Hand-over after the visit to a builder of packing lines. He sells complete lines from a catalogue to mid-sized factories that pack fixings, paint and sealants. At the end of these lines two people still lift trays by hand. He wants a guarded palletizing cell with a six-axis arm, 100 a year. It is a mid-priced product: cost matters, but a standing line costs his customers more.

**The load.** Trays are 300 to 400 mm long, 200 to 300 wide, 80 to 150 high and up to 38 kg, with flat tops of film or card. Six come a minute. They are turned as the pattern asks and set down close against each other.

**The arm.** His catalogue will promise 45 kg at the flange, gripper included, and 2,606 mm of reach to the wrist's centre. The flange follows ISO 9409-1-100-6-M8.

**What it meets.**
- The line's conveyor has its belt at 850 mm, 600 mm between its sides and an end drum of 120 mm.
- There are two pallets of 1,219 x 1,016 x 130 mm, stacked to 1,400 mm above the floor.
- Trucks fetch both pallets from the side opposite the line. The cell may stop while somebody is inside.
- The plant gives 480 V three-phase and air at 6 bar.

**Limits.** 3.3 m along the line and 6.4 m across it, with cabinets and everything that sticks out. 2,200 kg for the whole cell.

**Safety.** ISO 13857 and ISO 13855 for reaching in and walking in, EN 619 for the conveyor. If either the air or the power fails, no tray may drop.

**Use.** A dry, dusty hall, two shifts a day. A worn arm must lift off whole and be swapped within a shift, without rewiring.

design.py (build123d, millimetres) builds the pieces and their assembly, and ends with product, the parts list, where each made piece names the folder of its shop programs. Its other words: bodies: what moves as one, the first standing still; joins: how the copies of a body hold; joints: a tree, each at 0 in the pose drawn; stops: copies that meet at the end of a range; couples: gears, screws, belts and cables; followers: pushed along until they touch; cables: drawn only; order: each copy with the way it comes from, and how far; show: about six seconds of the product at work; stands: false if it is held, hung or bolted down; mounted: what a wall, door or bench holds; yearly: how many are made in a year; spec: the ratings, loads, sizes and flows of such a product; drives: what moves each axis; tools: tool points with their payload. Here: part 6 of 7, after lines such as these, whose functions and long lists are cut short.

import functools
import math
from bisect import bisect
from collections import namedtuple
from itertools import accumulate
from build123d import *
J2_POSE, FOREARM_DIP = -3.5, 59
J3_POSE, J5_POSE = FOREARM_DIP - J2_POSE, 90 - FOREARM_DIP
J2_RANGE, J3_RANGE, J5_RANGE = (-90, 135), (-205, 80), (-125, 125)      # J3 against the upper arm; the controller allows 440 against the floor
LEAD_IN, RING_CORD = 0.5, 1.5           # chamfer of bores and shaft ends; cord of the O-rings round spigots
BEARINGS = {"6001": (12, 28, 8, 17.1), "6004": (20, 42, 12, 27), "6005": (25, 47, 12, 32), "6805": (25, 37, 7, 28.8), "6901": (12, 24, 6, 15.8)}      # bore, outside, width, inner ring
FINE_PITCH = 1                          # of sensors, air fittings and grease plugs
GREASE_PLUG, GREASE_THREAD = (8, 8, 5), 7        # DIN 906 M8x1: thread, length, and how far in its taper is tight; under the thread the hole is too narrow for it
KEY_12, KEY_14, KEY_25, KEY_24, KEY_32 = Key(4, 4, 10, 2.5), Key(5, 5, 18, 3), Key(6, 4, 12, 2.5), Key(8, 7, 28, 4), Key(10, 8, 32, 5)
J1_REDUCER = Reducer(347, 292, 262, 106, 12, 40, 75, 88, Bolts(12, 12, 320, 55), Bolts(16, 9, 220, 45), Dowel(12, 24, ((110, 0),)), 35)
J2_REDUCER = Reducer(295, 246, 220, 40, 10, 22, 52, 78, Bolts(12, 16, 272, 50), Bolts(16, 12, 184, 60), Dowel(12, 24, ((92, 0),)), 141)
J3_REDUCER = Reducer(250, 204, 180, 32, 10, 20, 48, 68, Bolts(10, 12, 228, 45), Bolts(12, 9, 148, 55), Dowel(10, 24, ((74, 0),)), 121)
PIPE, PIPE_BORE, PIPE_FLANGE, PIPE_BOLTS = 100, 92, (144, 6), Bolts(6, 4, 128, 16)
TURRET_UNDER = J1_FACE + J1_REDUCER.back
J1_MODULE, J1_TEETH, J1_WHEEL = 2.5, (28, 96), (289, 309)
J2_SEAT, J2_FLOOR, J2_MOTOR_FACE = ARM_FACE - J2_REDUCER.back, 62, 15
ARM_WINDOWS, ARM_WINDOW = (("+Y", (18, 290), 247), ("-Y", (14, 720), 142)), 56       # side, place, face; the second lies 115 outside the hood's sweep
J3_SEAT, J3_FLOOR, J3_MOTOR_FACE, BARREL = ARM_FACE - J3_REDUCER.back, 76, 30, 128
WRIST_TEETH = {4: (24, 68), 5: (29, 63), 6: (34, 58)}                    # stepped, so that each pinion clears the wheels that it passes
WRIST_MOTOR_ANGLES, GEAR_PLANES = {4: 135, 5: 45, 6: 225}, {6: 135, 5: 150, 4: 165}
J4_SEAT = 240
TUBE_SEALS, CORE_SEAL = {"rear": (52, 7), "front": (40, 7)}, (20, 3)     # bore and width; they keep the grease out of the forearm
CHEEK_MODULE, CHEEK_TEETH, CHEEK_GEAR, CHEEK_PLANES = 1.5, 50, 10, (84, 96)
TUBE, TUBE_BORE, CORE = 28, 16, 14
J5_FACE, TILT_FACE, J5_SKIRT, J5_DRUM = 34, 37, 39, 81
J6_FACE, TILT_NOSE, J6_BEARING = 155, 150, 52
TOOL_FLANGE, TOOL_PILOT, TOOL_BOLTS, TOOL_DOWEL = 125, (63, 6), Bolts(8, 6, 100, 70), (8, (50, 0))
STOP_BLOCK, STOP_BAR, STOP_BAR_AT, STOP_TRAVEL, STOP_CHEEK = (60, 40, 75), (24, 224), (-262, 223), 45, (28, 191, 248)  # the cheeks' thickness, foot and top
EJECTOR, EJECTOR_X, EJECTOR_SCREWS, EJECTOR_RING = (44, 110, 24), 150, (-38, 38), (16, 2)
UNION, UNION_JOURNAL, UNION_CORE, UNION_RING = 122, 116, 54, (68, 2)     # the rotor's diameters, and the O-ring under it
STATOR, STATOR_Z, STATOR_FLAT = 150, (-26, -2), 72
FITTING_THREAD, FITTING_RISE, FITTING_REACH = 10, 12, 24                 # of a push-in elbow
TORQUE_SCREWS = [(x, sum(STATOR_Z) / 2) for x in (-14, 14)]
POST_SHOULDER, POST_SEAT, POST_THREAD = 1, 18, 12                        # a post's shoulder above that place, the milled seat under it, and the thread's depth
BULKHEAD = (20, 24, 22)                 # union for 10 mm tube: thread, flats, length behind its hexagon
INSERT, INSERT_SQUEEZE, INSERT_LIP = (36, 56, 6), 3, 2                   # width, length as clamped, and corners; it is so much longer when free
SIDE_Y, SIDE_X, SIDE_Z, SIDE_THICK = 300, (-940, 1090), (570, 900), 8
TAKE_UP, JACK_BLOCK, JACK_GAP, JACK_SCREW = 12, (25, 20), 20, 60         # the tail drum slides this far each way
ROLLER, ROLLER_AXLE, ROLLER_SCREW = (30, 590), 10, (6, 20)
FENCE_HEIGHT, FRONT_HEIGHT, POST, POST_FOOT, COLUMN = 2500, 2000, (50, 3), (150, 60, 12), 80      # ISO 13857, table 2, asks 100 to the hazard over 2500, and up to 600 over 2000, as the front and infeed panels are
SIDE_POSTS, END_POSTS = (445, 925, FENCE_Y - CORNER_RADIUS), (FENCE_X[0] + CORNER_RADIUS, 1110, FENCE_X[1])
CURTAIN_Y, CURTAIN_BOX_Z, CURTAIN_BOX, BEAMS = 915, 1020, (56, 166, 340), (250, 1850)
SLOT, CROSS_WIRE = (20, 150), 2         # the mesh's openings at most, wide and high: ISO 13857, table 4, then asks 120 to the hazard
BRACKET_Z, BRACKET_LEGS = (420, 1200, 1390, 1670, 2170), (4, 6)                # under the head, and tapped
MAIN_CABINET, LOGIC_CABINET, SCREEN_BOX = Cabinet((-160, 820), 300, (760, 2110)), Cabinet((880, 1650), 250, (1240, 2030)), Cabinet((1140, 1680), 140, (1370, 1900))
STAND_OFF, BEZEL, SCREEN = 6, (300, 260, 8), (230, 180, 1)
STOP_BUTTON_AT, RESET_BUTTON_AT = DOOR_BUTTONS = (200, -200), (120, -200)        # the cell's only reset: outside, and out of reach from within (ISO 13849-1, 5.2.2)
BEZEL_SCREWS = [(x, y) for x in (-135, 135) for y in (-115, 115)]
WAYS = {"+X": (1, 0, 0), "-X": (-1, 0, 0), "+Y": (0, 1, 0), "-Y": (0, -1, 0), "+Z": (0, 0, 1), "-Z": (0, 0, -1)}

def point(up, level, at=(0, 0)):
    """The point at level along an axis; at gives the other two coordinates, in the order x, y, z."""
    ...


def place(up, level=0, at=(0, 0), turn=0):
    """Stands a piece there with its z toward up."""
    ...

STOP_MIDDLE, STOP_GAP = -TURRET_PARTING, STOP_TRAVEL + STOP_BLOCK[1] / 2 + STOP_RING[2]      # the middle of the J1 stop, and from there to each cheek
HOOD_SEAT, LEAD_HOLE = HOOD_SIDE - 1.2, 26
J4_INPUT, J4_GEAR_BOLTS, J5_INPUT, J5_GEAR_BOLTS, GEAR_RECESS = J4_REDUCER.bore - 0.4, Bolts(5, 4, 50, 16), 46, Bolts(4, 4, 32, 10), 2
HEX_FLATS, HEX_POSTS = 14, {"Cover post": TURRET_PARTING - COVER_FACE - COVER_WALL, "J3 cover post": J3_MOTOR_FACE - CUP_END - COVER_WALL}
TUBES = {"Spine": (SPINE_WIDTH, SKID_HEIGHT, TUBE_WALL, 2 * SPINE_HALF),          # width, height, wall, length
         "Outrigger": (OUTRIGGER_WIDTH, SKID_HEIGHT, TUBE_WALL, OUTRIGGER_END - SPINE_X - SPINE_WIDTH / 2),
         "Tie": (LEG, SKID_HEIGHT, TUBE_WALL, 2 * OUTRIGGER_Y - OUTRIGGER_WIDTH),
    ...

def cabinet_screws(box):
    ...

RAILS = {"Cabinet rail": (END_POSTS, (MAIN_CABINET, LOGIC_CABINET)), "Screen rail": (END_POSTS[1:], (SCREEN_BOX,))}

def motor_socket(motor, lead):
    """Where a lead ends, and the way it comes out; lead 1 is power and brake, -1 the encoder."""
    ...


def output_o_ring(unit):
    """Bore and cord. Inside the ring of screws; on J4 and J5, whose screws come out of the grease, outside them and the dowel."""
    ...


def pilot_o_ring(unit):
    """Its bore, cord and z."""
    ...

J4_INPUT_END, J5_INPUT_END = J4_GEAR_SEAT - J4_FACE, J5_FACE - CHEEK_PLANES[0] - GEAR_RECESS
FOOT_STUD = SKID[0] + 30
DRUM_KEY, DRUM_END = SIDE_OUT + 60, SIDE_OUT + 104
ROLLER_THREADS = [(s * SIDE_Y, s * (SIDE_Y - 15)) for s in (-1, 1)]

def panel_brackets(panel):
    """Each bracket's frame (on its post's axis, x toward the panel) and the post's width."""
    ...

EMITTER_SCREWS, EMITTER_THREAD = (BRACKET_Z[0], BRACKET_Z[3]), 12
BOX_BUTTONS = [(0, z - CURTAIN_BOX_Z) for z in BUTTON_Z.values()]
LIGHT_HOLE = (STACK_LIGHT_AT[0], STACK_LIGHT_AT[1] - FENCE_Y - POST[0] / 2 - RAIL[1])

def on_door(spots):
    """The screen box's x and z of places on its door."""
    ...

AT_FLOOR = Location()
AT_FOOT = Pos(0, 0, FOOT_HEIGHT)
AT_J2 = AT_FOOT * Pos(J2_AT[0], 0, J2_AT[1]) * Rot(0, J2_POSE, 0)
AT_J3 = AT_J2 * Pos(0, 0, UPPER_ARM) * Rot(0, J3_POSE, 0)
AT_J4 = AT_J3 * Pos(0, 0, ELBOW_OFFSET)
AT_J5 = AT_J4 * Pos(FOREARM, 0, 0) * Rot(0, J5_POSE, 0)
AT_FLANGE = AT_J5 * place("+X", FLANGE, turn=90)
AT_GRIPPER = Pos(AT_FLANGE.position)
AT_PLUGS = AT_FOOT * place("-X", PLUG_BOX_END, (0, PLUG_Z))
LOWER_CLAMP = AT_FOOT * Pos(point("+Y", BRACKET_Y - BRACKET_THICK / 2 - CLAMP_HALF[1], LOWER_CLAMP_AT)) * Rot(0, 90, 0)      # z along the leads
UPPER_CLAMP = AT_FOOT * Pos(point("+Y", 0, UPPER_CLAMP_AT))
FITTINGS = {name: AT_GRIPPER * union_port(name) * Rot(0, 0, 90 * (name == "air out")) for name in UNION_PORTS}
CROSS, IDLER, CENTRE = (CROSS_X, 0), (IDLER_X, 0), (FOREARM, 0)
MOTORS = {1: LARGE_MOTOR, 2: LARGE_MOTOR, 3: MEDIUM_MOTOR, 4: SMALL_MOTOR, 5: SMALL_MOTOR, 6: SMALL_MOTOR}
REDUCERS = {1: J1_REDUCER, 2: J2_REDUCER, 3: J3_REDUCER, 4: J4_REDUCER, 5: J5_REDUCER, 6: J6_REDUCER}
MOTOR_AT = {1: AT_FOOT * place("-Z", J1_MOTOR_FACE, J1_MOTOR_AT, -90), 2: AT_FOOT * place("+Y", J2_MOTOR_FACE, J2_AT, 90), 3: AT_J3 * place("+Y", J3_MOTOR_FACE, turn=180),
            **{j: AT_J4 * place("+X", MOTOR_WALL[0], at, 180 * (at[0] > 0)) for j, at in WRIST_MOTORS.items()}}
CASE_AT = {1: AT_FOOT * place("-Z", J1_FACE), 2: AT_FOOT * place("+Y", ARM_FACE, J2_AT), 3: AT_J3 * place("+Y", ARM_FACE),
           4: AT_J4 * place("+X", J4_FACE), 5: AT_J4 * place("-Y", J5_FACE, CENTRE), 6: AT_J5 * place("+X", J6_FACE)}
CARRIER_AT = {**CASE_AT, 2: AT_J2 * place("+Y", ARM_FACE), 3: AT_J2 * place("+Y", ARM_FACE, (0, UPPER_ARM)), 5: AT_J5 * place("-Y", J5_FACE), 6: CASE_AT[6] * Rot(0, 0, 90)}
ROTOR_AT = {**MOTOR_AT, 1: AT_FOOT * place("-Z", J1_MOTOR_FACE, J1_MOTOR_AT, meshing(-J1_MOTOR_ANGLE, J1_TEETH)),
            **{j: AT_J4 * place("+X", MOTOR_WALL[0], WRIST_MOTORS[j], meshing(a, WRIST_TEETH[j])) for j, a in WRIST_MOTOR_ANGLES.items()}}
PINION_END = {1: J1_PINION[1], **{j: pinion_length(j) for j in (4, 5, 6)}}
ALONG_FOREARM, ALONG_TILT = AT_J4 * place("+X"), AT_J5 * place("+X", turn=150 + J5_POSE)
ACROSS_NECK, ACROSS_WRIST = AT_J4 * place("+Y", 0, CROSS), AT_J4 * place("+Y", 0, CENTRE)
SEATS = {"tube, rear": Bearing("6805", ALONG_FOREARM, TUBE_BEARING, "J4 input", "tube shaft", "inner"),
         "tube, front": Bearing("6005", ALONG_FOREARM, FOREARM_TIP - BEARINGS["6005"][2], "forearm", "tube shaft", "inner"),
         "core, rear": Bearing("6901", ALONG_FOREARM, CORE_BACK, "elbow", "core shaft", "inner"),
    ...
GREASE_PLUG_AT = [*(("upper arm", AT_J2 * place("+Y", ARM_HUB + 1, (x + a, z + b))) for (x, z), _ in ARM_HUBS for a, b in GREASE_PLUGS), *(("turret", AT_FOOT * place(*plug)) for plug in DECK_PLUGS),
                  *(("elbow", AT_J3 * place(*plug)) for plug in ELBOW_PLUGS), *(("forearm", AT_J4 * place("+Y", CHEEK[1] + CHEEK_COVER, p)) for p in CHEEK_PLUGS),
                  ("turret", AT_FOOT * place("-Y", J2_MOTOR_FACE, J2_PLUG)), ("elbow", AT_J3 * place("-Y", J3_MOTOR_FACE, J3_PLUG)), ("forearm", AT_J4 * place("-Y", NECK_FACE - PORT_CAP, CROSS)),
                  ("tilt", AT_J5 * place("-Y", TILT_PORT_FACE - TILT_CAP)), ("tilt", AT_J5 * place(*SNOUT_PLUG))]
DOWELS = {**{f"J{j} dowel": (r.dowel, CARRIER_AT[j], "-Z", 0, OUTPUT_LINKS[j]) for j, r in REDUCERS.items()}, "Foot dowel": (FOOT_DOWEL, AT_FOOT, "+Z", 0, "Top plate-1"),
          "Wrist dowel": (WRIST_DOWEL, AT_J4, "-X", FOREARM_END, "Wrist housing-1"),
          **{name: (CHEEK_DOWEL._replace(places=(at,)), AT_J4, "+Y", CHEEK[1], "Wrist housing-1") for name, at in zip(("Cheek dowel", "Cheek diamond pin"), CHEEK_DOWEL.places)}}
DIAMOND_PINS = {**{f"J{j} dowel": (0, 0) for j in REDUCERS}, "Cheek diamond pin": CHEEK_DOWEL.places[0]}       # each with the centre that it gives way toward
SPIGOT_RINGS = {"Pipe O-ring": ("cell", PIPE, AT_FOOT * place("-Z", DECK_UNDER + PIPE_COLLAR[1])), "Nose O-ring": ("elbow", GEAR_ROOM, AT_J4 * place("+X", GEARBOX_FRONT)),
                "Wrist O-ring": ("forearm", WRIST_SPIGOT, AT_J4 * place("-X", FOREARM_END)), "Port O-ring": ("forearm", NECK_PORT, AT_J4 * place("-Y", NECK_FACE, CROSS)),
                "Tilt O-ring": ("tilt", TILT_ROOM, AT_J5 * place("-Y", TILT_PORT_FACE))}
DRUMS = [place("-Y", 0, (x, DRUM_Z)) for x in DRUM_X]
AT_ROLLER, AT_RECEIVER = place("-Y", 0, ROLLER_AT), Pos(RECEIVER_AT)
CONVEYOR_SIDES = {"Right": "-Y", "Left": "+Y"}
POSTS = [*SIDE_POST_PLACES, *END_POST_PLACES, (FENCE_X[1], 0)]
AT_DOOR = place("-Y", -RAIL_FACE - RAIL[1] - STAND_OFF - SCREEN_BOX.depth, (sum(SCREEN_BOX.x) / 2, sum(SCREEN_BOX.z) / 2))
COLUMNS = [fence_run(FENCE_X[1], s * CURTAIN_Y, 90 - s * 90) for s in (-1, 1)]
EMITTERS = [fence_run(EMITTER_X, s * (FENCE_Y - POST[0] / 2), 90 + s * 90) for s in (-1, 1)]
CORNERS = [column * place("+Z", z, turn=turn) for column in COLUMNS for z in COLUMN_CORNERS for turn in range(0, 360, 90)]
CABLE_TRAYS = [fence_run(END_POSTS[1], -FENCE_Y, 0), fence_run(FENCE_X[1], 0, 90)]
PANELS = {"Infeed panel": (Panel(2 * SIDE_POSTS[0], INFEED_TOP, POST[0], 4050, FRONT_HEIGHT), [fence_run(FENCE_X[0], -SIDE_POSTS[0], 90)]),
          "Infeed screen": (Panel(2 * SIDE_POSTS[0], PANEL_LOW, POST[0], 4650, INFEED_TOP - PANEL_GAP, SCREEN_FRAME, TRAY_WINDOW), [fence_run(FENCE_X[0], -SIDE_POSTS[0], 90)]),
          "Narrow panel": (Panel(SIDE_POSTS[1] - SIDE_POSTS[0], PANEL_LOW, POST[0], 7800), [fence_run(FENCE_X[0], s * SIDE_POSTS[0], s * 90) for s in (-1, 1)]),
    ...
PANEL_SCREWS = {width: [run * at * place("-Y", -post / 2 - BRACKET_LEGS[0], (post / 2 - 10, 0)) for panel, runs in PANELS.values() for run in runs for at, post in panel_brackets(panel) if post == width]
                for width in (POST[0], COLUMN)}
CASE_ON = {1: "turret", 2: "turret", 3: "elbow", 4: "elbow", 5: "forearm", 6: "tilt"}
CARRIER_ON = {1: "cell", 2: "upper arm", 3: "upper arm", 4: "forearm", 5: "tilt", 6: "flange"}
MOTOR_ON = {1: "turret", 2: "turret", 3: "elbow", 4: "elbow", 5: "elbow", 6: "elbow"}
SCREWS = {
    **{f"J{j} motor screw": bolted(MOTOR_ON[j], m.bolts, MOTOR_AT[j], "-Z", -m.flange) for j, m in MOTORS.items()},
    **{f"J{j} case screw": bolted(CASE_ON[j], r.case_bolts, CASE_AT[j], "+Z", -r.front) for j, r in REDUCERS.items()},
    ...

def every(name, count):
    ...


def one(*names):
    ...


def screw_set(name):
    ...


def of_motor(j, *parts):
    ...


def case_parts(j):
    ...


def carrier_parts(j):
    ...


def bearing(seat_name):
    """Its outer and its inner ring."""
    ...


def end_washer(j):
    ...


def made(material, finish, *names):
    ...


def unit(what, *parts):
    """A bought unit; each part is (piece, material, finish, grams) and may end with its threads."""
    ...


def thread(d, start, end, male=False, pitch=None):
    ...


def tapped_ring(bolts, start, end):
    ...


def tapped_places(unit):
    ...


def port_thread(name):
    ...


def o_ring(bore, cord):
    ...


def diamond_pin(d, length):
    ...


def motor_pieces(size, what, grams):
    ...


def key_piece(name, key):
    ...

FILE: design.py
def reducer_pieces(j, what, case, carrier, bearings, seal, inlet, disc=0, crank=0):
    """The grams of each part."""
    r = REDUCERS[j]
    inlet_threads = {4: tapped_ring(J4_GEAR_BOLTS, J4_INPUT_END, J4_INPUT_END + 14), 5: tapped_ring(J5_GEAR_BOLTS, J5_INPUT_END, J5_INPUT_END + 8)}
    parts = [(f"J{j} case", "steel", "blackened steel", case), (f"J{j} carrier", "steel", "blackened steel", carrier, *([] if j == 4 else [tapped_places(r)])),
             (f"J{j} main bearing", "steel", "steel", bearings), (f"J{j} seal", "rubber FKM", "black rubber", seal), (f"J{j} input", "steel", "steel", inlet, *([inlet_threads[j]] if j in inlet_threads else []))]
    if disc:
        parts += [(f"J{j} disc", "steel", "steel", disc), (f"J{j} crankshaft", "steel", "steel", crank)]
    return {**unit(f"{what} {r.outside} mm, {r.ratio}:1", *parts), f"J{j} pilot O-ring": o_ring(*pilot_o_ring(r)[:2]), **({f"J{j} face O-ring": o_ring(*output_o_ring(r))} if j < 6 else {})}


def cabinet_threads(box):
    return [thread(8, (x, 0, z), (x, 15, z)) for x, z in cabinet_screws(box)]


def panel_threads(panel):
    return [thread(6, *((at * Pos(post / 2 - 10, post / 2 + y, 0)).position for y in (0, BRACKET_LEGS[1]))) for at, post in panel_brackets(panel)]


def door_threads(d, spots, pitch=None):
    front = STAND_OFF + SCREEN_BOX.depth
    return [thread(d, (x, front, z), (x, front - 8, z), pitch=pitch) for x, z in on_door(spots)]


YELLOW, GREY, DARK_GREY, BLACK, LIME = "#dcdc1e paint", "#a4a4a2 paint", "#7c7e80 paint", "black paint", "#b4be1e paint"
HARNESS = "#dcdc1e plastic"
LAMPS = {"Green lamp": "#14321e plastic", "Blue lamp": "#14284a plastic", "Amber lamp": "#e6b428 plastic", "Red lamp": "#6e1414 plastic"}

PIECES = {
    **made("cast iron", DARK_GREY, "Base"),
    **made("ductile iron", YELLOW, "Turret"),
    **made("aluminium A356", YELLOW, "Upper arm", "Elbow housing", "Gearbox nose", "Forearm", "Wrist housing", "Tilt housing"),
    **made("aluminium 6061-T6", YELLOW, "Cheek cover", "Port cap", "Tilt cap"),
    **made("ABS", YELLOW, "Shoulder cover", "Hood", "J3 cover"),
    **made("case-hardening steel 16MnCr5", "steel", "J1 pinion", "J4 pinion", "J5 pinion", "J6 pinion", "J4 gear", "J5 gear", "J6 gear", "Cross tube", "Gear shaft", "Idler", "J5 input gear"),
    **made("steel C45", "steel", "Tube shaft", "Core shaft", "Idler pin"),
    **made("steel C45", "blackened steel", "Tool flange", "Cable pipe"),
    **made("mild steel S235", "zinc steel", "Pipe flange", "Connector plate", "Harness bracket", "Clamp half", "Torque arm", "Nut plate", "Access cover"),
    **made("structural steel S355", "blackened steel", "J2 clamp ring", "J3 clamp ring", "J5 clamp ring", "Retainer", "Stop block"),
    **made("alloy steel 42CrMo4", "blackened steel", "Stop bar"),
    **made("aluminium 6061-T6", "aluminium", *HEX_POSTS, "Gripper body", "Port plate"),
    **made("rubber NBR", "black rubber", "Gasket"),
    **made("foam", "dark grey foam", "Foam pad"),
    **made("FR4", "green plastic", "Backup board"),
    **made("mild steel S235", DARK_GREY, *TUBES, "Spine cap", "Outrigger cap", "Beam cap", "Top plate", "Foot pad", "Guard", "Tail guard", "Infeed tunnel", "Conveyor side", "Slider bed", "Jack block"),
    **made("mild steel S235", "#e6b428 paint", "Fence post"),
    **made("mild steel S235", BLACK, "Post foot"),
    **made("mild steel S235", GREY, *RAILS),

    **motor_pieces("Large", "AC servo motor 200 V 5 kW 26 N m 4500 rpm with 24 V brake and absolute encoder", 25000),
    **motor_pieces("Medium", "AC servo motor 200 V 2.7 kW 12 N m 4500 rpm with 24 V brake and absolute encoder", 13000),
    **motor_pieces("Small", "AC servo motor 200 V 1 kW 4 N m 4500 rpm with 24 V brake and absolute encoder", 5000),
    **reducer_pieces(1, "hollow cycloidal reducer", 15300, 12800, 1000, 250, 6300, 6400, 660),
    **reducer_pieces(2, "cycloidal reducer", 10000, 9300, 630, 160, 480, 4850, 500),
    **reducer_pieces(3, "cycloidal reducer", 6300, 5900, 410, 90, 250, 2700, 280),
    **reducer_pieces(4, "hollow cycloidal reducer on tapered roller bearings, 2500 N m tilting,", 3300, 5300, 450, 50, 1600),
    **reducer_pieces(5, "hollow cycloidal reducer", 1050, 1630, 65, 15, 320),
    **reducer_pieces(6, "cycloidal reducer", 1150, 1750, 62, 15, 220),
    **unit("mitre gear m2, 32 teeth, hardened, bored to order", ("Big mitre", "steel", "steel", 260)),
    **unit("mitre gear m1.5, 24 teeth, hardened, bored to order", ("Small mitre", "steel", "steel", 47)),
    **key_piece("Big key", KEY_25), **key_piece("Small key", KEY_12), **key_piece("Drum key", KEY_24),
    **{f"{side} ring {size}": {"bought": f"BEARING {size}"} for size in BEARINGS for side in ("Outer", "Inner")},
    **{name: {"bought": f"{'ISO7380' if s.button else 'ISO4762'} M{s.size}x{s.length}"} for name, s in SCREWS.items()},
    "Post stud": {"bought": "ROD M6x25"}, "J3 post stud": {"bought": "ROD M6x25"}, "Tool dowel": {"bought": "ISO2338 8x20"},
    **{name: diamond_pin(dowel.d, dowel.length) if name in DIAMOND_PINS else {"bought": f"ISO2338 {dowel.d}x{dowel.length}"} for name, (dowel, *_) in DOWELS.items()},
    "Foot nut": {"bought": "ISO4035 M20"}, "Jack screw": {"bought": f"ISO4017 M10x{JACK_SCREW}"}, "Jack nut": {"bought": "ISO4035 M10"},
    **{name: o_ring(bore, RING_CORD) for name, (_, bore, _) in SPIGOT_RINGS.items()}, "Ejector O-ring": o_ring(*EJECTOR_RING), "Union O-ring": o_ring(*UNION_RING),
    "Steady bush": {"bought": "slit guide ring 13.2x15.9x15, filled PTFE", "material": "PTFE", "finish": "#463c32 plastic", "grams": 2, "flexible": True},
    **unit("taper plug DIN 906 M8x1", ("Grease plug", "steel", "blackened steel", 2.5, [thread(GREASE_PLUG[0], (0, 0, 0), (0, 0, -GREASE_PLUG[2]), True, FINE_PITCH)])),
    **unit("spacer ring 12.1x16x2.5", ("Idler spacer", "steel", "steel", 1.7)),
    **unit("stop buffer 50x36, a polyurethane tyre on a steel sleeve", ("Buffer", "steel", "black rubber", 260)),
    **unit("ring buffer 50x25x20, polyurethane 95 Shore A", ("Stop ring", "cast polyurethane", "black rubber", 35)),
    **{name: unit(f"shaft seal DIN 3760 {TUBE}x{bore}x{width}", (name, "rubber NBR", "black rubber", bore // 4))[name] for name, (bore, width) in zip(("Rear tube seal", "Front tube seal"), TUBE_SEALS.values())},
    **unit("shaft seal G 14x20x3", ("Core seal", "rubber NBR", "black rubber", 1.4)),
    **unit("bonded washer 8.7x14x1, steel with a rubber lip", ("Bonded washer", "steel", "zinc steel", 0.7)),
    **unit("ring terminal M5, 6 mm2", ("Earth lug", "copper", "nickel", 3)),
    **unit("cable clamp on a weld plate, four ways", ("Cable clamp", "steel", DARK_GREY, 350)),
    **unit("shaft end washer 9x44x4", ("Large end washer", "steel", "blackened steel", 46)),
    **unit("washer 9x44x4, zinc-plated", ("Drum washer", "steel", "zinc steel", 46)),
    **unit("washer 5.5x22x2", ("Small end washer", "steel", "blackened steel", 6)),
    **unit("washer ISO 7094 6.6x22x2", ("Cover washer", "steel", "zinc steel", 5.5)),
    **unit("washer ISO 7094 6.6x22x2", ("J3 cover washer", "steel", "zinc steel", 5.5)),
    **unit("self-adhesive rubber washer 5.5x14x1.2", ("Hood washer", "rubber EPDM", "black rubber", 0.2)),
    **unit("shaft seal DIN 3760 100x120x12", ("Pipe seal", "rubber NBR", "black rubber", 70)),
    **{name: unit(f"open grommet {hole}", (name, "rubber", "black rubber", hole // 4))[name] for name, hole in (("Grommet", ARM_WINDOW), ("Pipe grommet", PIPE_BORE), ("Hood grommet", LEAD_HOLE))},
    **unit(f"split cable grommet {ARM_WINDOW}, three ways", ("Harness grip", "rubber", "#dcdc1e rubber", 26)),
    **unit(f"slit cable clamp insert {INSERT[0]}x{INSERT[1] + INSERT_SQUEEZE}, 60 Shore A, seven ways bored to order", ("Clamp insert", "rubber NBR", "black rubber", 28)),
    **unit("keyed modular panel connector 24B with hood: 6 poles of 70 A, 3 of 40 A, 20 of 16 A and earth", ("Power socket", "aluminium", "grey paint", 780)),
    **unit("keyed panel connector 10B with hood: 42 poles of 10 A and earth", ("Encoder socket", "aluminium", "grey paint", 380)),
    **unit("push-in bulkhead union M20x1 for 10 mm tube", ("Air inlet", "brass", "nickel", 60, [thread(BULKHEAD[0], (0, 0, 0), (0, 0, -BULKHEAD[2]), True, FINE_PITCH)])),
    **unit("bulkhead nut M20x1", ("Air inlet nut", "brass", "nickel", 9, [thread(BULKHEAD[0], (0, 0, 0), (0, 0, 6), pitch=FINE_PITCH)])),
    **unit("panel battery box for four D cells", ("Battery case", "ABS", "black plastic", 150), ("Battery lid", "ABS", "black plastic", 50)),
    **unit("alkaline cell LR20 1.5 V", ("Cell", "steel", "steel", 140)),
    **unit("hex spacer M3x10, male and female", ("Board post", "brass", "brass", 2, [thread(3, (0, 0, 0), (0, 0, -3), True), thread(3, (0, 0, 10), (0, 0, 3))])),
    **unit("harness break-out block with three strain-relief boots", ("Junction", "PA6", HARNESS, 210)),
    **unit("bistable suction valve and blow-off valve 24 V 2 W with vacuum switch, in a box", ("Valve box", "aluminium", GREY, 520)),
    **unit("twin hose guide M8, bell-mouthed", ("Hose post", "steel", "blackened steel", 160, [thread(8, (0, 0, POST_SHOULDER), (0, 0, -10), True)])),
    **unit("multi-stage vacuum ejector 3.5 to 6 bar, using 230 l/min, drawing 700 l/min and -0.75 bar", ("Ejector", "aluminium", GREY, 260)),
    **unit("push-in swivel elbow M10x1 for 10 mm tube, with thread sealant", *((name, "brass", "nickel", 35, [thread(FITTING_THREAD, (0, 0, 0), (0, 0, -FITTING_THREAD), True, FINE_PITCH)]) for name in ("Sensing elbow", "Air elbow"))),
    **unit("rotary union for a robot flange ISO 9409-1-100-6-M8, two ways, -1 to 10 bar, 100 rpm", ("Rotary union rotor", "aluminium", "aluminium", 1100, [port_thread("air out")]),
           ("Rotary union stator", "aluminium", "aluminium", 500, [port_thread("air in"), port_thread("sensing"), *(thread(5, (x, STATOR_FLAT, z), (x, STATOR_FLAT - 10, z)) for x, z in TORQUE_SCREWS)])),
    **unit("rubber-metal bush 20x16, with a sleeve of 20 for M6", ("Torque bush", "steel", "zinc steel", 23)),
    **unit("screw plug DIN 908 M10x1, with thread sealant", ("Blanking plug", "steel", "blackened steel", 7, [thread(10, (0, 0, 0), (0, 0, -8), True, FINE_PITCH)])),

    **unit("levelling foot M20, 120 mm, with a fixing ear", ("Levelling foot", "steel", "zinc steel", 1600, [thread(20, (0, 0, 12), (0, 0, FOOT_STUD), True)])),
    **unit("conveyor drum 120x596", ("Tail drum", "steel", "zinc steel", 11000)),
    **unit("conveyor drum 120x596 with drive shaft", ("Head drum", "steel", "zinc steel", 11300, [thread(8, (0, 0, DRUM_END), (0, 0, DRUM_END - 24))])),
    **unit("conveyor belt 590x3, spliced", ("Belt", "rubber", "#8c8e90 rubber", 8650)),
    **unit("conveyor roller 30x590 on ball bearings, with a tapped axle", ("Transfer roller", "steel", "zinc steel", 680),
           ("Roller axle", "steel", "zinc steel", 360, [thread(ROLLER_SCREW[0], *((0, 0, z) for z in span)) for span in ROLLER_THREADS])),
    **unit("air receiver 20 l 11 bar on feet, with inlet non-return valve, safety valve and dump cock", ("Air receiver", "steel", GREY, 11500)),
    **unit("flange bearing BLF205", ("Drum bearing", "cast iron", DARK_GREY, 330), ("Drum bearing ring", "steel", "steel", 90)),
    **unit("hollow-shaft worm gear motor 480 V 0.37 kW, 60 rpm", ("Gearmotor", "aluminium", "#3c4044 paint", 8500), ("Gearmotor output", "steel", "steel", 600)),
    **unit("photo-eye M12x1 24 V", ("Photo-eye", "brass", "nickel", 35, [thread(12, (0, 0, 0), (0, 0, -SIDE_THICK), True, FINE_PITCH)])),
    **unit("ribbed tube plug 50x50", ("Post cap", "TPE", "black plastic", 18)),
    **{name: unit(f"welded mesh guard panel {p.span or 'curved'} x {p.high - p.low}, openings {SLOT[0]} x {SLOT[1]}", (name, "steel", "zinc steel" if p.window else BLACK, p.grams, panel_threads(p)))[name] for name, (p, _) in PANELS.items()},
    **unit("wire cable tray 50x50x1500 with four rail clips", ("Cable tray", "steel", "zinc steel", 1300)),
    "Post screw": {"bought": f"ISO4762 M6x{POST[0] + sum(BRACKET_LEGS)}"}, "Column screw": {"bought": f"ISO4762 M6x{COLUMN + sum(BRACKET_LEGS)}"},
    **unit("safety light curtain 24 V, 30 mm resolution, receiver in a floor column", ("Curtain column", "aluminium", LIME, 6500), ("Curtain clamp", "PA6", "black plastic", 16), ("Curtain stud", "steel", "zinc steel", 12),
           ("Column corner", "PA6", "black plastic", 8), ("Curtain box", "aluminium", GREY, 1600, [thread(22, *((CURTAIN_BOX[0] / 2 - v, *p) for v in (0, 8)), pitch=1.5) for p in BOX_BUTTONS])),
    **unit("safety light curtain 24 V, 30 mm resolution, emitter", ("Curtain emitter", "aluminium", "#78821e paint", 1500, [thread(6, (0, 0, z), (0, EMITTER_THREAD, z)) for z in EMITTER_SCREWS])),
    **unit("power cabinet 480 V with isolator, fuses, contactors, 24 V supply and air service unit with pressure switch", ("Main cabinet", "steel", GREY, 110000, cabinet_threads(MAIN_CABINET))),
    **unit("control cabinet 24 V with safety PLC", ("Logic cabinet", "steel", GREY, 45000, [*cabinet_threads(LOGIC_CABINET), thread(20, (*LIGHT_HOLE, LOGIC_CABINET.z[1]), (*LIGHT_HOLE, LOGIC_CABINET.z[1] - 20), pitch=1.5)])),
    **unit("operator enclosure 540x530x140", ("Screen box", "steel", GREY, 15000, cabinet_threads(SCREEN_BOX) + door_threads(4, BEZEL_SCREWS) + door_threads(22, DOOR_BUTTONS, 1.5))),
    **unit("touch panel 12 inch 24 V 20 W", ("Bezel", "aluminium", "#c8c8c8 paint", 1400), ("Screen", "glass", "black plastic", 90)),
    **unit("emergency stop button 22 mm, two channels, 24 V", ("Stop button", "PC", "#c8201a plastic", 40, [thread(22, (0, 0, 0), (0, 0, -8), True, 1.5)])),
    **unit("reset push button 22 mm, 24 V", ("Reset button", "PC", "#14284a plastic", 25, [thread(22, (0, 0, 0), (0, 0, -8), True, 1.5)])),
    **unit("push button 22 mm, 24 V", ("Entry button", "PC", "black plastic", 25, [thread(22, (0, 0, 0), (0, 0, -8), True, 1.5)])),
    **unit("teach pendant 24 V with enabling switch and emergency stop", ("Pendant", "ABS", "#c8c8c8 plastic", 1100)),
    **unit("stack light 24 V 5 W", ("Stack light", "PC", "black plastic", 320, [thread(20, (0, 0, 0), (0, 0, -20), True, 1.5)]), *((name, "PC", colour, 60) for name, colour in LAMPS.items())),
    **unit("robot controller 480 V 12 kVA with six servo amplifiers and stop board", ("Controller", "steel", "#2d2d30 paint", 120000)),
    "Pallet": {"bought": "plastic pallet 1219x1016", "material": "HDPE", "finish": "#1e1812 plastic", "grams": 24000, "prop": True}}

# ---------------------------------------------------------------- Bodies
FIXED_MOTOR_PARTS = ("housing", "stator", "bearing", "brake", "encoder")
BODIES = {"cell": one("Spine"),
          "turret": one("Turret", "Pipe seal", "Shoulder cover") + ["Grommet-2", "Clamp half-3", "Clamp half-4", "Clamp insert-2"] + every("Buffer", 2) + every("Cover post", 3) + every("Post stud", 3) + every("Cover washer", 3),
          "upper arm": one("Upper arm", "J2 clamp ring", "J3 clamp ring", "Grommet", "Harness grip"),
          "elbow": one("Elbow housing", "Gearbox nose", "Hood", "J3 cover", "Junction", "Valve box", "Hose post", "Hood grommet") + ["Buffer-3"] + every("J3 cover washer", 2) + every("J3 cover post", 2) + every("J3 post stud", 2) + every("Hood washer", 4),
          "forearm": one("Forearm", "Wrist housing", "Cheek cover", "Port cap", "Idler pin", "Retainer", "Rear tube seal", "Front tube seal", "Wrist dowel", "Cheek dowel", "Cheek diamond pin") + ["Hose post-2"] + every("Idler spacer", 2),
          "tilt": one("Tilt housing", "Tilt cap", "J5 clamp ring", "Rotary union stator", "Torque arm", "Torque bush", "Sensing elbow", "Air elbow"), "stop block": one("Stop block") + every("Stop ring", 2),
          "flange": one("Tool flange", "Tool dowel", "Rotary union rotor", "Union O-ring", "Gripper body", "Gasket", "Port plate", "Foam pad", "Ejector", "Ejector O-ring", "Blanking plug") + ["Air elbow-2"] + every("Bonded washer", TOOL_BOLTS.count),
          **{f"J{j} rotor": of_motor(j, "rotor", "key") + ([f"J{j} pinion-1", end_washer(j)] if j in PINION_END else one(f"J{j} input")) for j in MOTORS},
          "J1 input": one("J1 input"), "J4 input": one("J4 input", "J4 gear"), "J5 input": one("J5 input", "J5 input gear"), "J6 input": ["J6 input-1", "Small mitre-4", "Small key-4"],
          "tube shaft": one("Tube shaft", "J5 gear", "Big mitre", "Big key", "Core seal") + ["Big key-3"], "cross tube": ["Cross tube-1", "Big mitre-2", "Big key-2"], "J5 idler": ["Idler-1"],
          "core shaft": one("Core shaft", "J6 gear", "Small mitre", "Small key", "Steady bush") + ["Small key-5"], "cross shaft": ["Gear shaft-1", "Small mitre-2", "Small key-2"], "J6 idler": ["Idler-2"],
          "through shaft": ["Gear shaft-2", "Small mitre-3", "Small key-3"],
          "transfer roller": one("Transfer roller"), "tail drum": one("Tail drum") + every("Drum bearing ring", 2), "head drum": one("Head drum", "Drum key", "Drum washer", "Gearmotor output") + ["Drum bearing ring-3"]}
for k, (carrier, _) in enumerate(GREASE_PLUG_AT):
    BODIES[carrier].append(f"Grease plug-{k + 1}")
for name, (carrier, _, _) in SPIGOT_RINGS.items():
    BODIES[carrier] += one(name)
# A reducer's discs and crankshafts ride with its carrier, and a motor's bearings with its housing
for j in MOTORS:
    BODIES[MOTOR_ON[j]] += of_motor(j, *FIXED_MOTOR_PARTS, "O-ring")
    BODIES[CASE_ON[j]] += case_parts(j) + one(f"J{j} pilot O-ring")
    BODIES[CARRIER_ON[j]] += carrier_parts(j) + one(f"J{j} dowel") + (one(f"J{j} face O-ring") if j < 6 else [])
for name, s in SCREWS.items():
    BODIES[s.body] += screw_set(name)
for name, b in SEATS.items():
    BODIES[b.outer].append(bearing(name)[0])
    BODIES[b.inner].append(bearing(name)[1])


def joined(how, first, *others):
    return [[first, other, how] for other in others]


POST_COUNT = len(POSTS)
PRESSED_ON = {"tube, rear": "Tube shaft-1", "tube, front": "Tube shaft-1", "core, rear": "Core shaft-1", "core, front": "Big mitre-1", "cross tube, inner": "Cross tube-1", "cross tube, outer": "Cross tube-1",
              "cross shaft, inner": "Big mitre-2", "cross shaft, outer": "Gear shaft-1", "through shaft, inner": "Tilt housing-1", "through shaft, outer": "Gear shaft-2",
              "J5 idler": "Idler-1", "J6 idler": "Idler-2", "J6 input": "J6 input-1"}
# Screws and studs of the arm, the gripper and the drums go in with thread locker, grease plugs with sealant; both are left off
JOINS = [*joined("weld", "Spine-1", *every("Outrigger", 2), *every("Spine cap", 2), "Leg-1", "Leg-2", "Foot pad-1", "Foot pad-2", "Conveyor stand-1", "Conveyor stand-2"),
         *(w for k in (1, 2) for w in joined("weld", f"Outrigger-{k}", *every("Tie", 2), f"Outrigger cap-{k}", f"Foot pad-{k + 2}")),
         *joined("weld", "Tie-1", "Leg-3", "Leg-4"), *joined("weld", "Tie-2", "Conveyor stand-3", "Conveyor stand-4"),
         *joined("weld", "Long top beam-1", "Leg-1", "Leg-2", "Beam cap-1", "Beam cap-2", *every("Bearer", 2), "Top plate-1"),
         *joined("weld", "Short top beam-1", "Leg-3", "Leg-4", "Beam cap-3", "Beam cap-4", *every("Bearer", 2), "Top plate-1"),
         *(w for k in (1, 2) for w in joined("weld", f"Guard-{k}", f"Leg-{k}", f"Leg-{k + 2}")),
         *(w for k in (1, 2) for w in joined("weld", f"Conveyor side-{k}", f"Conveyor stand-{k}", f"Conveyor stand-{k + 2}", *every("Conveyor rung", 3), "End stop-1", "Tail guard-1")),
         *(w for k in (1, 2) for w in joined("weld", f"Conveyor side-{k}", f"Jack block-{k}")), *joined("weld", "Leg-2", *every("Cable clamp", 2)), *joined("weld", "Long top beam-1", "Cable clamp-3"),
         *joined("weld", "Slider bed-1", *every("Conveyor rung", 3)), *joined("weld", "Infeed tunnel-1", "Leg-1", "Leg-2"),
         *(w for k in range(1, POST_COUNT + 1) for w in (*joined("weld", f"Fence post-{k}", f"Post foot-{k}"), *joined("press", f"Fence post-{k}", f"Post cap-{k}"))),
         *joined("press", "Tail drum-1", *every("Drum bearing ring", 2)), *joined("press", "Head drum-1", "Drum bearing ring-3"),
         *joined("press", "Turret-1", "Grommet-2"), *joined("press", "Cable pipe-1", "Pipe grommet-1"), *joined("press", "Hood-1", "Hood grommet-1"), *joined("press", "Base-1", "Stop bar-1"), *joined("press", "Tool flange-1", "Tool dowel-1"),
         *joined("press", "Torque arm-1", "Torque bush-1"), *joined("clamp", "Clamp insert-1", "Clamp half-1", "Clamp half-2"), *joined("clamp", "Clamp insert-2", "Clamp half-3", "Clamp half-4"),
         *joined("press", "J4 carrier-1", "Rear tube seal-1"), *joined("press", "Forearm-1", "Front tube seal-1"), *joined("press", "Tube shaft-1", "Core seal-1"),
         *(w for name, (dowel, *_, host) in DOWELS.items() for w in joined("press", host, *every(name, len(dowel.places)))),
         *joined("press", "Turret-1", "Pipe seal-1"), *joined("press", "Upper arm-1", "Grommet-1", "Harness grip-1"), *joined("press", "Wrist housing-1", "Idler pin-1"),
         *joined("press", "Tube shaft-1", "J5 gear-1", "Big mitre-1"), *joined("press", "Core shaft-1", "J6 gear-1", "Small mitre-1"), *joined("press", "Cross tube-1", "Big mitre-2"),
         *joined("press", "Gear shaft-1", "Small mitre-2"), *joined("press", "Gear shaft-2", "Small mitre-3"), *joined("press", "J6 input-1", "Small mitre-4"),
         *([bearing(name)[b.pressed == "inner"], PRESSED_ON[name], "press"] for name, b in SEATS.items()),
         *joined("snap", "Cable tray-1", "Wide panel-1", "End panel-1"), *joined("snap", "Cable tray-2", *every("Front panel", 2)), *joined("rests", "Pendant-1", "Controller-1"),
         *joined("glue", "Stop block-1", *every("Stop ring", 2)), *joined("glue", "Port plate-1", "Foam pad-1"), *joined("glue", "Bezel-1", "Screen-1"), *joined("glue", "Elbow housing-1", *every("Hood washer", 4))]


# ---------------------------------------------------------------- Joints and drives
def spot(frame, at=(0, 0, 0)):
    return [round(v, 4) for v in (frame * Pos(at)).position]


def toward(frame, way):
    return [round(v, 6) for v in (frame * Pos(WAYS[way] if isinstance(way, str) else way)).position - frame.position]


def hinge(name, on, moves, frame, way="+Z", level=0, limits=None, pose=0):
    return {"name": name, "type": "hinge", "on": on, "moves": moves, "at": spot(frame, point(way, level)), "axis": toward(frame, way), **({"range": [v - pose for v in limits]} if limits else {})}


def spins(body, on, frame, level=0):
    return hinge(body, on, body, frame, "+Z", level)


def geared(follows, drive, ratio, *between, bought=False):
    return {"follows": follows, "drive": drive, "ratio": ratio, "between": list(between), **({"unit": True} if bought else {})}

# The ranges are the arm's own. In this cell the controller's safety zones keep arm, gripper and load 200 from the mesh, where ISO 13857 asks 120,
# and 800 from the whole front, where ISO 13857 asks up to 600 over the panels, and ISO 13855 1600 x 0.4 + 128 = 770 at the light curtains for a stop on the brakes.
JOINTS = [hinge("J1", "cell", "turret", AT_FOOT, "+Z", TURRET_UNDER, (-180, 180)),
          hinge("J2", "turret", "upper arm", AT_J2, "+Y", J2_SEAT, J2_RANGE, J2_POSE),
          hinge("J3", "upper arm", "elbow", AT_J3, "+Y", J3_SEAT, J3_RANGE, J3_POSE),
          hinge("J4", "elbow", "forearm", AT_J4, "+X", J4_SEAT, (-400, 400)),
          hinge("J5", "forearm", "tilt", AT_J5, "+Y", J5_SKIRT, J5_RANGE, J5_POSE),
          hinge("J6", "tilt", "flange", AT_J5, "+X", TILT_NOSE, (-400, 400)),
          *(spins(f"J{j} rotor", MOTOR_ON[j], MOTOR_AT[j]) for j in MOTORS),
          spins("J1 input", "turret", AT_FOOT, J1_WHEEL[0]),
          *(spins(body, "elbow", ALONG_FOREARM, GEAR_PLANES[j]) for j, body in ((4, "J4 input"), (5, "tube shaft"), (6, "core shaft"))),
          *(spins(body, "forearm", ACROSS_NECK, y) for body, y in zip(("cross tube", "cross shaft"), CHEEK_PLANES)),
          *(spins(body, "forearm", AT_J4 * place("+Y", 0, IDLER), y) for body, y in zip(("J5 idler", "J6 idler"), CHEEK_PLANES)),
          *(spins(body, "forearm", ACROSS_WRIST, y) for body, y in zip(("J5 input", "through shaft"), CHEEK_PLANES)),
          spins("J6 input", "tilt", ALONG_TILT, J6_BEARING),
          *(hinge(body, "cell", body, at, "-Z") for body, at in zip(("tail drum", "head drum", "transfer roller"), (*DRUMS, AT_ROLLER))),
          {"name": "stop block", "type": "slide", "on": "cell", "moves": "stop block", "at": spot(AT_FOOT, point("+Y", STOP_MIDDLE, STOP_BAR_AT)), "axis": [0, 1, 0], "range": [-STOP_TRAVEL, STOP_TRAVEL]}]
STOPS = [{"joint": "stop block", "at": s * STOP_TRAVEL, "between": [copy, "Base-1"]} for s, copy in zip((-1, 1), every("Stop ring", 2))]
FOLLOWERS = [{"joint": "stop block", "between": one("Stop block", "Turret"), "pushed": True}]
WRIST_RATIO = {j: wheel / pinion for j, (pinion, wheel) in WRIST_TEETH.items()}
# Turning J4 also turns the mitres of J5 and J6, and J5 those of J6; the controller turns their motors to match, and each couple here follows its own axis only
COUPLES = [geared("J1 input", "J1", J1_REDUCER.ratio, "J1 input-1", "J1 carrier-1", bought=True),
           geared("J1 rotor", "J1 input", J1_TEETH[1] / J1_TEETH[0], "J1 pinion-1", "J1 input-1"),
           geared("J2 rotor", "J2", J2_REDUCER.ratio, "J2 input-1", "J2 crankshaft-1", bought=True),
           geared("J3 rotor", "J3", -J3_REDUCER.ratio, "J3 input-1", "J3 crankshaft-1", bought=True),
           *(geared(f"J{j} input", f"J{j}", REDUCERS[j].ratio, f"J{j} input-1", f"J{j} carrier-1", bought=True) for j in (4, 5, 6)),
           geared("J4 rotor", "J4 input", -WRIST_RATIO[4], "J4 pinion-1", "J4 gear-1"),
           geared("J5 idler", "J5 input", -1, "Idler-1", "J5 input gear-1"),
           geared("cross tube", "J5 idler", -1, "Cross tube-1", "Idler-1"),
           geared("tube shaft", "cross tube", 1, "Big mitre-1", "Big mitre-2"),
           geared("J5 rotor", "tube shaft", -WRIST_RATIO[5], "J5 pinion-1", "J5 gear-1"),
           geared("through shaft", "J6 input", -1, "Small mitre-3", "Small mitre-4"),
           geared("J6 idler", "through shaft", -1, "Idler-2", "Gear shaft-2"),
           geared("cross shaft", "J6 idler", -1, "Gear shaft-1", "Idler-2"),
           geared("core shaft", "cross shaft", 1, "Small mitre-1", "Small mitre-2"),
           geared("J6 rotor", "core shaft", -WRIST_RATIO[6], "J6 pinion-1", "J6 gear-1"),
           {"follows": "tail drum", "drive": "head drum", "between": ["Tail drum-1", "Head drum-1"], "belt": "Belt-1"}]
RATINGS = {1: (2500, 6200, 180), 2: (3100, 7700, 180), 3: (1230, 3050, 180), 4: (210, 530, 250), 5: (250, 620, 250), 6: (130, 260, 360)}      # rated and peak N m, degrees a second
DRIVES = [*({"joint": f"J{j}", "by": of_motor(j, "stator", "rotor"), "rated": rated, "peak": peak, "speed": speed, "brake": True, **({"with": f"J{j - 1}"} if j > 4 else {})} for j, (rated, peak, speed) in RATINGS.items()),
          {"joint": "head drum", "by": one("Gearmotor", "Gearmotor output"), "rated": 40, "peak": 80, "speed": 360}]


# ---------------------------------------------------------------- Order of assembly
def put(copies, frame=None, way="+Z", travel=60):
    return {"put": [copies] if isinstance(copies, str) else copies, **({"from": toward(frame, way), "travel": travel} if frame else {})}


def put_by(copies, frame, *moves):
    return {"put": [copies], "path": [[v * length for v in toward(frame, way)] for way, length in moves]}


def drive_in(*names):
    return [put(screw_set(name), SCREWS[name].frame, SCREWS[name].up, 2 * SCREWS[name].length + 5) for name in names]


def drive_round(name):
    """Screws round a tube: each is brought beside it, and then driven straight in."""
    s = SCREWS[name]
    return [put_by(copy, s.frame, (s.up, s.length + 5), (point(s.up, 0, p), 2)) for copy, p in zip(screw_set(name), s.spots)]


def fit_dowels(name):
    dowel, frame, up, *_ = DOWELS[name]
    return put(every(name, len(dowel.places)), frame, up, dowel.length)


def group(name, steps, frame, way, travel):
    """Built aside, then put in."""
    return [{"group": name, "steps": steps}, put(f"@{name}", frame, way, travel)]


def fit_motor(j):
    m, at = MOTORS[j], ROTOR_AT[j]
    steps = [put(of_motor(j, *FIXED_MOTOR_PARTS, "rotor")), put(of_motor(j, "key"), at, "+X", 20), put(of_motor(j, "O-ring"), at)]
    if j in PINION_END:
        steps += [put(f"J{j} pinion-1", at), put(end_washer(j), at), *drive_in(f"J{j} draw bolt")]
    return [*group(f"J{j} motor", steps, at, "-Z", 100), *drive_in(f"J{j} motor screw", *([] if j in PINION_END else [f"J{j} draw bolt"]))]


def fit_reducer(j, *more):
    steps = [put(case_parts(j) + carrier_parts(j) + one(f"J{j} input")), {"put": one(f"J{j} pilot O-ring"), "in_place": "opened"}, *more]
    return [*group(f"J{j} reducer", steps, CASE_AT[j], "+Z", 160), *drive_in(f"J{j} case screw"), *([put(f"J{j} face O-ring-1", CARRIER_AT[j], "+Z", 10)] if j < 6 else [])]


def fit_bearing(name, way):
    return put(bearing(name), SEATS[name].frame, way, 140)


def fit_ring(name):
    return put(f"{name}-1", SPIGOT_RINGS[name][2], "+Z", 10)


def close_clamp(name, frame, k):
    """Round the harness."""
    return [*(put(copy, frame, "-Y", 80) for copy in (f"Clamp half-{2 * k - 1}", f"Clamp insert-{k}", f"Clamp half-{2 * k}")), *drive_in(f"{name} clamp screw")]


def grease_plugs(link):
    return [put(f"Grease plug-{k + 1}", at, "+Z", 20) for k, (carrier, at) in enumerate(GREASE_PLUG_AT) if carrier == link]


def panel_screw_steps(name, post):
    sides = {}
    for k, at in enumerate(PANEL_SCREWS[post]):
        sides.setdefault(tuple(round(v) for v in toward(at, "+Z")), []).append(f"{name}-{k + 1}")
    return [put(copies, AT_FLOOR, way, 2 * post) for way, copies in sides.items()]


SKID_STEPS = [put("Spine-1"), put(every("Outrigger", 2), AT_FLOOR, "+X"), put(every("Tie", 2), AT_FLOOR, "+Z", 200), put(every("Foot pad", 4), AT_FLOOR, "-Z"), *group("feet", [put(every("Levelling foot", 4)), put(every("Foot nut", 4), AT_FLOOR, "+Z", 70)], AT_FLOOR, "-Z", 70),
              put(every("Outrigger cap", 2), AT_FLOOR, "+X"), put("Spine cap-1", AT_FLOOR, "-Y"), put("Spine cap-2", AT_FLOOR, "+Y"),
              put(every("Conveyor stand", 4), AT_FLOOR), put(every("Conveyor side", 2), AT_FLOOR, "+Z", 150), put("Tail guard-1", AT_FLOOR, "+Z", 200), put(every("Conveyor rung", 3), AT_FLOOR, "+Z", 150), put("Slider bed-1", AT_FLOOR, "+Z", 100), put("End stop-1", AT_FLOOR),
              put(every("Leg", 4), AT_FLOOR, "+Z", 800), put(one("Long top beam", "Short top beam"), AT_FLOOR), put(every("Bearer", 2), AT_FLOOR, "+Z", 150), put("Top plate-1", AT_FLOOR),
              put(["Beam cap-1", "Beam cap-3", "Guard-1"], AT_FLOOR, "-Y"), put(["Beam cap-2", "Beam cap-4", "Guard-2"], AT_FLOOR, "+Y"),
              put("Infeed tunnel-1", AT_FLOOR, "-X", 400), put(every("Cable clamp", 3), AT_FLOOR, "-X"), put("Jack block-1", AT_FLOOR, "-Y"), put("Jack block-2", AT_FLOOR, "+Y")]
CONVEYOR_STEPS = [*group("tail drum", [put("Tail drum-1"), put("Nut plate-1", AT_FLOOR, "-Y"), put("Nut plate-2", AT_FLOOR, "+Y")], AT_FLOOR, "-X", 200),
                  put("Head drum-1", AT_FLOOR, "+X", 200), put(["Drum bearing-1", "Drum bearing ring-1"], AT_FLOOR, "-Y"),
                  *(put([f"Drum bearing-{k}", f"Drum bearing ring-{k}"], AT_FLOOR, "+Y") for k in (2, 3)), put("Drum key-1", AT_FLOOR, "+X", 20), put(one("Gearmotor", "Gearmotor output"), AT_FLOOR, "-Y", 130),
                  put("Drum washer-1", AT_FLOOR, "-Y"), *drive_in("Head bearing screw", "Gearmotor screw", "Drum end screw", "Left tail screw", "Right tail screw"),
                  {"put": ["Belt-1"], "in_place": "wound"},       # laid round the drums open, and spliced there
                  *(put_by(f"Jack {part}-{k}", AT_FLOOR, ("+X", way), (side, 40), ("-X", 400)) for part, way in (("nut", 5), ("screw", JACK_SCREW - JACK_GAP + 10)) for k, side in ((1, "-Y"), (2, "+Y"))),
                  put(one("Transfer roller", "Roller axle"), AT_FLOOR, "-X"), *drive_in("Left roller screw", "Right roller screw"),
                  *(put(f"Access cover-{k + 1}", AT_FLOOR, up) for k, up in enumerate(CONVEYOR_SIDES.values())), *drive_in("Left access screw", "Right access screw"),
                  put("Photo-eye-1", AT_FLOOR, "+Y"), put("Air receiver-1", AT_FLOOR), *drive_in("Receiver screw")]
PLUG_STEPS = [put("Connector plate-1"), put("Harness bracket-1", AT_PLUGS, "-Z"), *drive_in("Harness bracket screw"), put(one("Power socket", "Encoder socket", "Air inlet", "Battery case"), AT_PLUGS, "+Z", 80), put(every("Cell", 4), AT_PLUGS, "+Z", 80), put("Battery lid-1", AT_PLUGS),
              put([*every("Board post", 4), "Air inlet nut-1"], AT_PLUGS, "-Z"), put("Backup board-1", AT_PLUGS, "-Z", 70), put("Earth lug-1", AT_PLUGS), *drive_in("Socket screw", "Battery screw", "Board screw", "Arm earth screw"),
              *close_clamp("Lower", LOWER_CLAMP, 1)]
WAIST_STEPS = [put("Turret-1"), *grease_plugs("turret"), put(every("Buffer", 2), AT_FOOT, "+Y"), *drive_in("J2 buffer screw"), put("Grommet-2", AT_FOOT, "+Y"), put("Pipe seal-1", AT_FOOT, "-Z", 100), *fit_reducer(1),
               *group("base", [put("Base-1"), fit_dowels("J1 dowel")], AT_FOOT, "-Z", 150), *drive_in("J1 carrier screw"),
               fit_ring("Pipe O-ring"), put("Cable pipe-1", AT_FOOT, "-Z", 380), put("Pipe flange-1", AT_FOOT, "-Z", 180), *drive_in("Pipe screw"), put("Pipe grommet-1", AT_FOOT),
               *group("stop block", [put("Stop block-1"), put("Stop ring-1", AT_FOOT, "-Y"), put("Stop ring-2", AT_FOOT, "+Y")], AT_FOOT, "-X", 80), put("Stop bar-1", AT_FOOT, "+Y", 240)]
# The lower clamp is closed outside the base. The upper one is closed with J1 at zero, on the harness's length mark, before the J1 motor stands in the driver's way.
HARNESS_STEPS = [*group("connector plate", PLUG_STEPS, AT_PLUGS, "+Z", 170), *drive_in("Connector plate screw"), *close_clamp("Upper", UPPER_CLAMP, 2), *fit_motor(1)]
ARM_STEPS = [put("Upper arm-1"), fit_dowels("J2 dowel"), fit_dowels("J3 dowel"), *grease_plugs("upper arm"), put(one("J2 clamp ring", "J3 clamp ring"), AT_J2, "+Y"), put("Grommet-1", AT_J2, "+Y"), put("Harness grip-1", AT_J2, "-Y")]
ELBOW_STEPS = [put("Elbow housing-1"), *grease_plugs("elbow"), put("Buffer-3", AT_J3, "+Y"), *drive_in("J3 buffer screw"), fit_ring("Nose O-ring"), put("Junction-1", AT_J3, "-Y", 200), put(screw_set("Junction screw"), AT_J3, "-Y", 200),
               *fit_reducer(3), *fit_motor(3)]
# Every ring and gear is pressed on with the far end of its shaft open, to be backed; what goes in blind only slides.
FOREARM_STEPS = [put("Gearbox nose-1"), *fit_reducer(4), put("Rear tube seal-1", AT_J4, "+X"), *group("forearm tube", [put("Forearm-1"), fit_dowels("J4 dowel")], AT_J4, "+X", 60), *drive_in("J4 carrier screw"),
                 put("Tube shaft-1", AT_J4, "+X", 1000), put("Front tube seal-1", AT_J4, "+X"), fit_bearing("tube, front", "+Z"), put("Retainer-1", AT_J4, "+X"), *drive_in("Retainer screw"),
                 fit_bearing("tube, rear", "-Z"), put(["Big key-1", "Big key-3"], AT_J4, "+Y", 80), put("J4 gear-1", AT_J4, "-X"), *drive_in("J4 gear screw"), put("J5 gear-1", AT_J4, "-X"),
                 *group("tube mitre", [put("Big mitre-1"), fit_bearing("core, front", "-Z")], AT_J4, "+X", 60),
                 *group("core shaft", [put("Core shaft-1"), {"put": ["Steady bush-1"], "in_place": "opened"}], AT_J4, "-X", 1050), put("Core seal-1", AT_J4, "-X"),
                 put_by("Small key-1", AT_J4, ("+Y", 2.6), ("+X", 40)), put("Small key-5", AT_J4, "+Y", 80),
                 put("J6 gear-1", AT_J4, "-X"), put("Small mitre-1", AT_J4, "+X"), fit_bearing("core, rear", "-Z"), put("Hose post-1", AT_J4)]
WRIST_STEPS = [put("Wrist housing-1"), fit_dowels("Wrist dowel"), fit_dowels("Cheek dowel"), fit_dowels("Cheek diamond pin"), fit_ring("Wrist O-ring"), fit_ring("Port O-ring"),
               *group("cross tube", [put("Cross tube-1"), fit_bearing("cross tube, outer", "-Z")], AT_J4, "+Y", 100), fit_bearing("cross tube, inner", "-Z"),
               put_by("Big key-2", AT_J4, ("+X", 6), ("-Y", 130)), *group("cross mitre", [put("Big mitre-2"), fit_bearing("cross shaft, inner", "-Z")], AT_J4, "-Y", 130),
               *fit_reducer(5), put("J5 input gear-1", AT_J4, "+Y"), *drive_in("J5 gear screw"),
               *group("idler pin", [put("Idler pin-1"), *group("J5 idler", [put("Idler-1"), fit_bearing("J5 idler", "-Z")], AT_J4, "-Y", 60), put("Idler spacer-1", AT_J4, "-Y")], AT_J4, "+Y", 60),
               *group("tilt housing", [put("Tilt housing-1"), fit_dowels("J5 dowel"), fit_bearing("through shaft, inner", "-Z"), put("J5 clamp ring-1", AT_J4, "-Y", 100)], AT_J4, "-Y", 100), *drive_in("J5 carrier screw"),
               *(step for k, name in enumerate(("cross shaft", "through shaft")) for step in group(name, [put(f"Gear shaft-{k + 1}"), fit_bearing(f"{name}, outer", "+Z")], AT_J4, "+Y", 120)),
               *(put_by(f"Small key-{k}", AT_J4, ("+X", 3), ("-Y", 110)) for k in (2, 3)), put(["Small mitre-2", "Small mitre-3"], AT_J4, "-Y", 110),
               *fit_reducer(6, fit_bearing("J6 input", "-Z"), put("Small key-4", ALONG_TILT, "+X", 70), put("Small mitre-4", ALONG_TILT, "-Z")),
               *group("tool flange", [put("Tool flange-1"), fit_dowels("J6 dowel")], AT_FLANGE, "+Z", 60), *drive_in("J6 carrier screw"),
               *group("J6 idler", [put("Idler-2"), fit_bearing("J6 idler", "-Z")], AT_J4, "+Y", 40), put("Idler spacer-2", AT_J4, "+Y"), put("Cheek cover-1", AT_J4, "+Y", 40),
               fit_ring("Tilt O-ring"), put(one("Port cap", "Tilt cap"), AT_J4, "-Y"), *drive_in("Cheek cover screw", "Port cap screw", "Tilt cap screw"), *grease_plugs("forearm"), *grease_plugs("tilt"), put("Hose post-2", AT_J4)]
COVER_STEPS = [put(every("Post stud", 3), AT_FOOT, "-Y", 300), put(every("Cover post", 3), AT_FOOT, "-Y", 300), put("Shoulder cover-1", AT_FOOT, "-Y", 320), put(every("Cover washer", 3), AT_FOOT, "-Y"), *drive_in("Shoulder cover screw"),
               put(every("J3 post stud", 2), AT_J3, "-Y", 240), put(every("J3 cover post", 2), AT_J3, "-Y", 240), put("J3 cover-1", AT_J3, "-Y", 240), put(every("J3 cover washer", 2), AT_J3, "-Y"), *drive_in("J3 cover screw"),
               put(every("Hood washer", 2), AT_J3, "+Y", 10), put(every("Hood washer", 4)[2:], AT_J3, "-Y", 10), put("Hood-1", AT_J3, "+Z", 240), *drive_in("Left hood screw", "Right hood screw"),
               put("Hood grommet-1", AT_J3, "-Y"), put("Valve box-1", AT_J3, "-Y"), *drive_in("Valve screw")]
UNION_STEPS = [put(one("Rotary union rotor", "Rotary union stator")), *(put(copy, at, "+Z", 30) for copy, at in zip(("Air elbow-1", "Sensing elbow-1", "Air elbow-2"), FITTINGS.values()))]
GRIPPER_STEPS = [put("Tool dowel-1", AT_FLANGE), *group("rotary union", UNION_STEPS, AT_FLANGE, "+Z", 60), put("Union O-ring-1", AT_FLANGE),
                 *group("gripper", [put("Gripper body-1"), put(one("Ejector O-ring", "Blanking plug"), AT_GRIPPER), put("Ejector-1", AT_GRIPPER), *drive_in("Ejector screw")], AT_FLANGE, "+Z", 60),
                 put(every("Bonded washer", TOOL_BOLTS.count), AT_FLANGE), *drive_in("Tool screw"),
                 *group("torque arm", [put("Torque arm-1"), put("Torque bush-1", AT_J5, "+Y")], AT_J5, "+Y", 60), *drive_in("Torque bush screw", "Torque arm screw"),
                 put("Gasket-1", AT_FLANGE), put("Port plate-1", AT_FLANGE), *drive_in("Port plate screw"), put("Foam pad-1", AT_FLANGE)]
INFEED_POSTS = [k + 1 for k, (x, y) in enumerate(POSTS) if abs(y) == SIDE_POSTS[0]]
OTHER_POSTS = [k + 1 for k in range(POST_COUNT) if k + 1 not in INFEED_POSTS]
FENCE_STEPS = [*group("infeed bay", [put([f"Post foot-{k}" for k in INFEED_POSTS]), put([f"Fence post-{k}" for k in INFEED_POSTS], AT_FLOOR), put("Infeed screen-1", AT_FLOOR, "+Z", FENCE_HEIGHT)], AT_FLOOR, "-X", 250),
               *(put([f"{part}-{k}" for k in OTHER_POSTS], AT_FLOOR) for part in ("Post foot", "Fence post")), put(every("Curtain column", 2), AT_FLOOR),
               put([copy for name, (p, runs) in PANELS.items() if not p.window for copy in every(name, len(runs))], AT_FLOOR, "+Z", FENCE_HEIGHT), put(every("Post cap", POST_COUNT), AT_FLOOR),
               *panel_screw_steps("Post screw", POST[0]), *panel_screw_steps("Column screw", COLUMN), put(every("Curtain box", 2), AT_FLOOR, "-X"),
               put(["Stop button-2", "Stop button-3", *every("Entry button", 2)], AT_FLOOR, "+X", 80),
               *(put([f"Curtain {part}-{2 * k + n}" for part in ("clamp", "stud") for n in (1, 2)], at, "+Y") for k, at in enumerate(COLUMNS)), *(put_by(f"Column corner-{k + 1}", at, ((1, 1, 0), 80), ("+Z", FENCE_HEIGHT)) for k, at in enumerate(CORNERS)),
               *(put(f"Cable tray-{k + 1}", at, "+Y") for k, at in enumerate(CABLE_TRAYS)),
               *group("cabinets", [put(one("Main cabinet", "Logic cabinet")), put(every("Cabinet rail", 2), AT_FLOOR, "-Y"), *drive_in("Cabinet screw"), put(one("Stack light", *LAMPS), AT_FLOOR)], AT_FLOOR, "+Y", 60),
               *group("operator panel", [put("Screen box-1"), put(one("Bezel", "Screen"), AT_DOOR), put(one("Stop button", "Reset button"), AT_DOOR), put(every("Screen rail", 2), AT_FLOOR, "+Y"),
                                         *drive_in("Bezel screw", "Screen box screw")], AT_FLOOR, "-Y", 60),
               *(put(screw_set(name), AT_FLOOR, SCREWS[name].up, 2 * POST[0]) for name in ("Cabinet rail screw", "Screen rail screw")),
               *(put(f"Curtain emitter-{k + 1}", at, "+Y") for k, at in enumerate(EMITTERS)), *drive_in("Left emitter screw", "Right emitter screw"),
               put("Controller-1", AT_FLOOR, "+Y", 400), put("Pendant-1", AT_FLOOR), put("Pallet-1", AT_FLOOR, "+X", 2400)]
ORDER = [*SKID_STEPS, *CONVEYOR_STEPS, fit_dowels("Foot dowel"), *group("waist", WAIST_STEPS, AT_FLOOR, "+Z", 60), put("Earth lug-2", AT_FLOOR), *drive_in("Foot screw", "Frame earth screw"), *fit_reducer(2), *fit_motor(2),
         *group("upper arm", ARM_STEPS, AT_J2, "+Y", 120), *drive_in("J2 carrier screw"), *group("elbow", ELBOW_STEPS, AT_J3, "-Y", 60), *drive_in("J3 carrier screw"),
         *group("forearm", FOREARM_STEPS, AT_J4, "+X", 100), *drive_in("Nose screw"), *fit_motor(6), *fit_motor(5), *fit_motor(4),
         *group("wrist", WRIST_STEPS, AT_J4, "+X", 100), *drive_round("Wrist screw"), *HARNESS_STEPS, *COVER_STEPS, *GRIPPER_STEPS, *FENCE_STEPS]


# ---------------------------------------------------------------- Cables
def cable(d, finish, *corners):
    """corners: (body, frame, point, bend); each is rounded to its bend, or to four diameters, where there is room."""
    spots = [Vector(spot(frame, p)) for _, frame, p, _ in corners]
    runs = [b - a for a, b in zip(spots, spots[1:])]
    ways = [run.normalized() for run in runs]
    need = [0, *((c[3] or 4 * d) * math.tan(math.radians(a.get_angle(b)) / 2) for c, a, b in zip(corners[1:], ways, ways[1:])), 0]
    share = [min(1, (run.length - 1) / (a + b + 1e-9)) for run, a, b in zip(runs, need, need[1:])]
    through = [(corners[0][0], spots[0], ways[0])]
    for k in range(1, len(spots) - 1):
        lead = need[k] * min(share[k - 1:k + 1])
        through += [(corners[k][0], spots[k] - ways[k - 1] * lead, ways[k - 1]), (corners[k][0], spots[k] + ways[k] * lead, ways[k])] if lead > 0.5 else [(corners[k][0], spots[k], ways[k])]
    through.append((corners[-1][0], spots[-1], ways[-1]))
    return {"d": d, "finish": finish, "through": [[body, [round(v, 2) for v in p], [round(v, 4) for v in way]] for body, p, way in through]}


def on(body, frame, *points, bend=0):
    return [(body, frame, p, bend) for p in points]


def into_motor(j, lead, back):
    """The last corner, and the end in the motor's socket."""
    end, way = motor_socket(MOTORS[j], lead)
    return on(MOTOR_ON[j], MOTOR_AT[j], Vector(end) + Vector(way) * back, end)
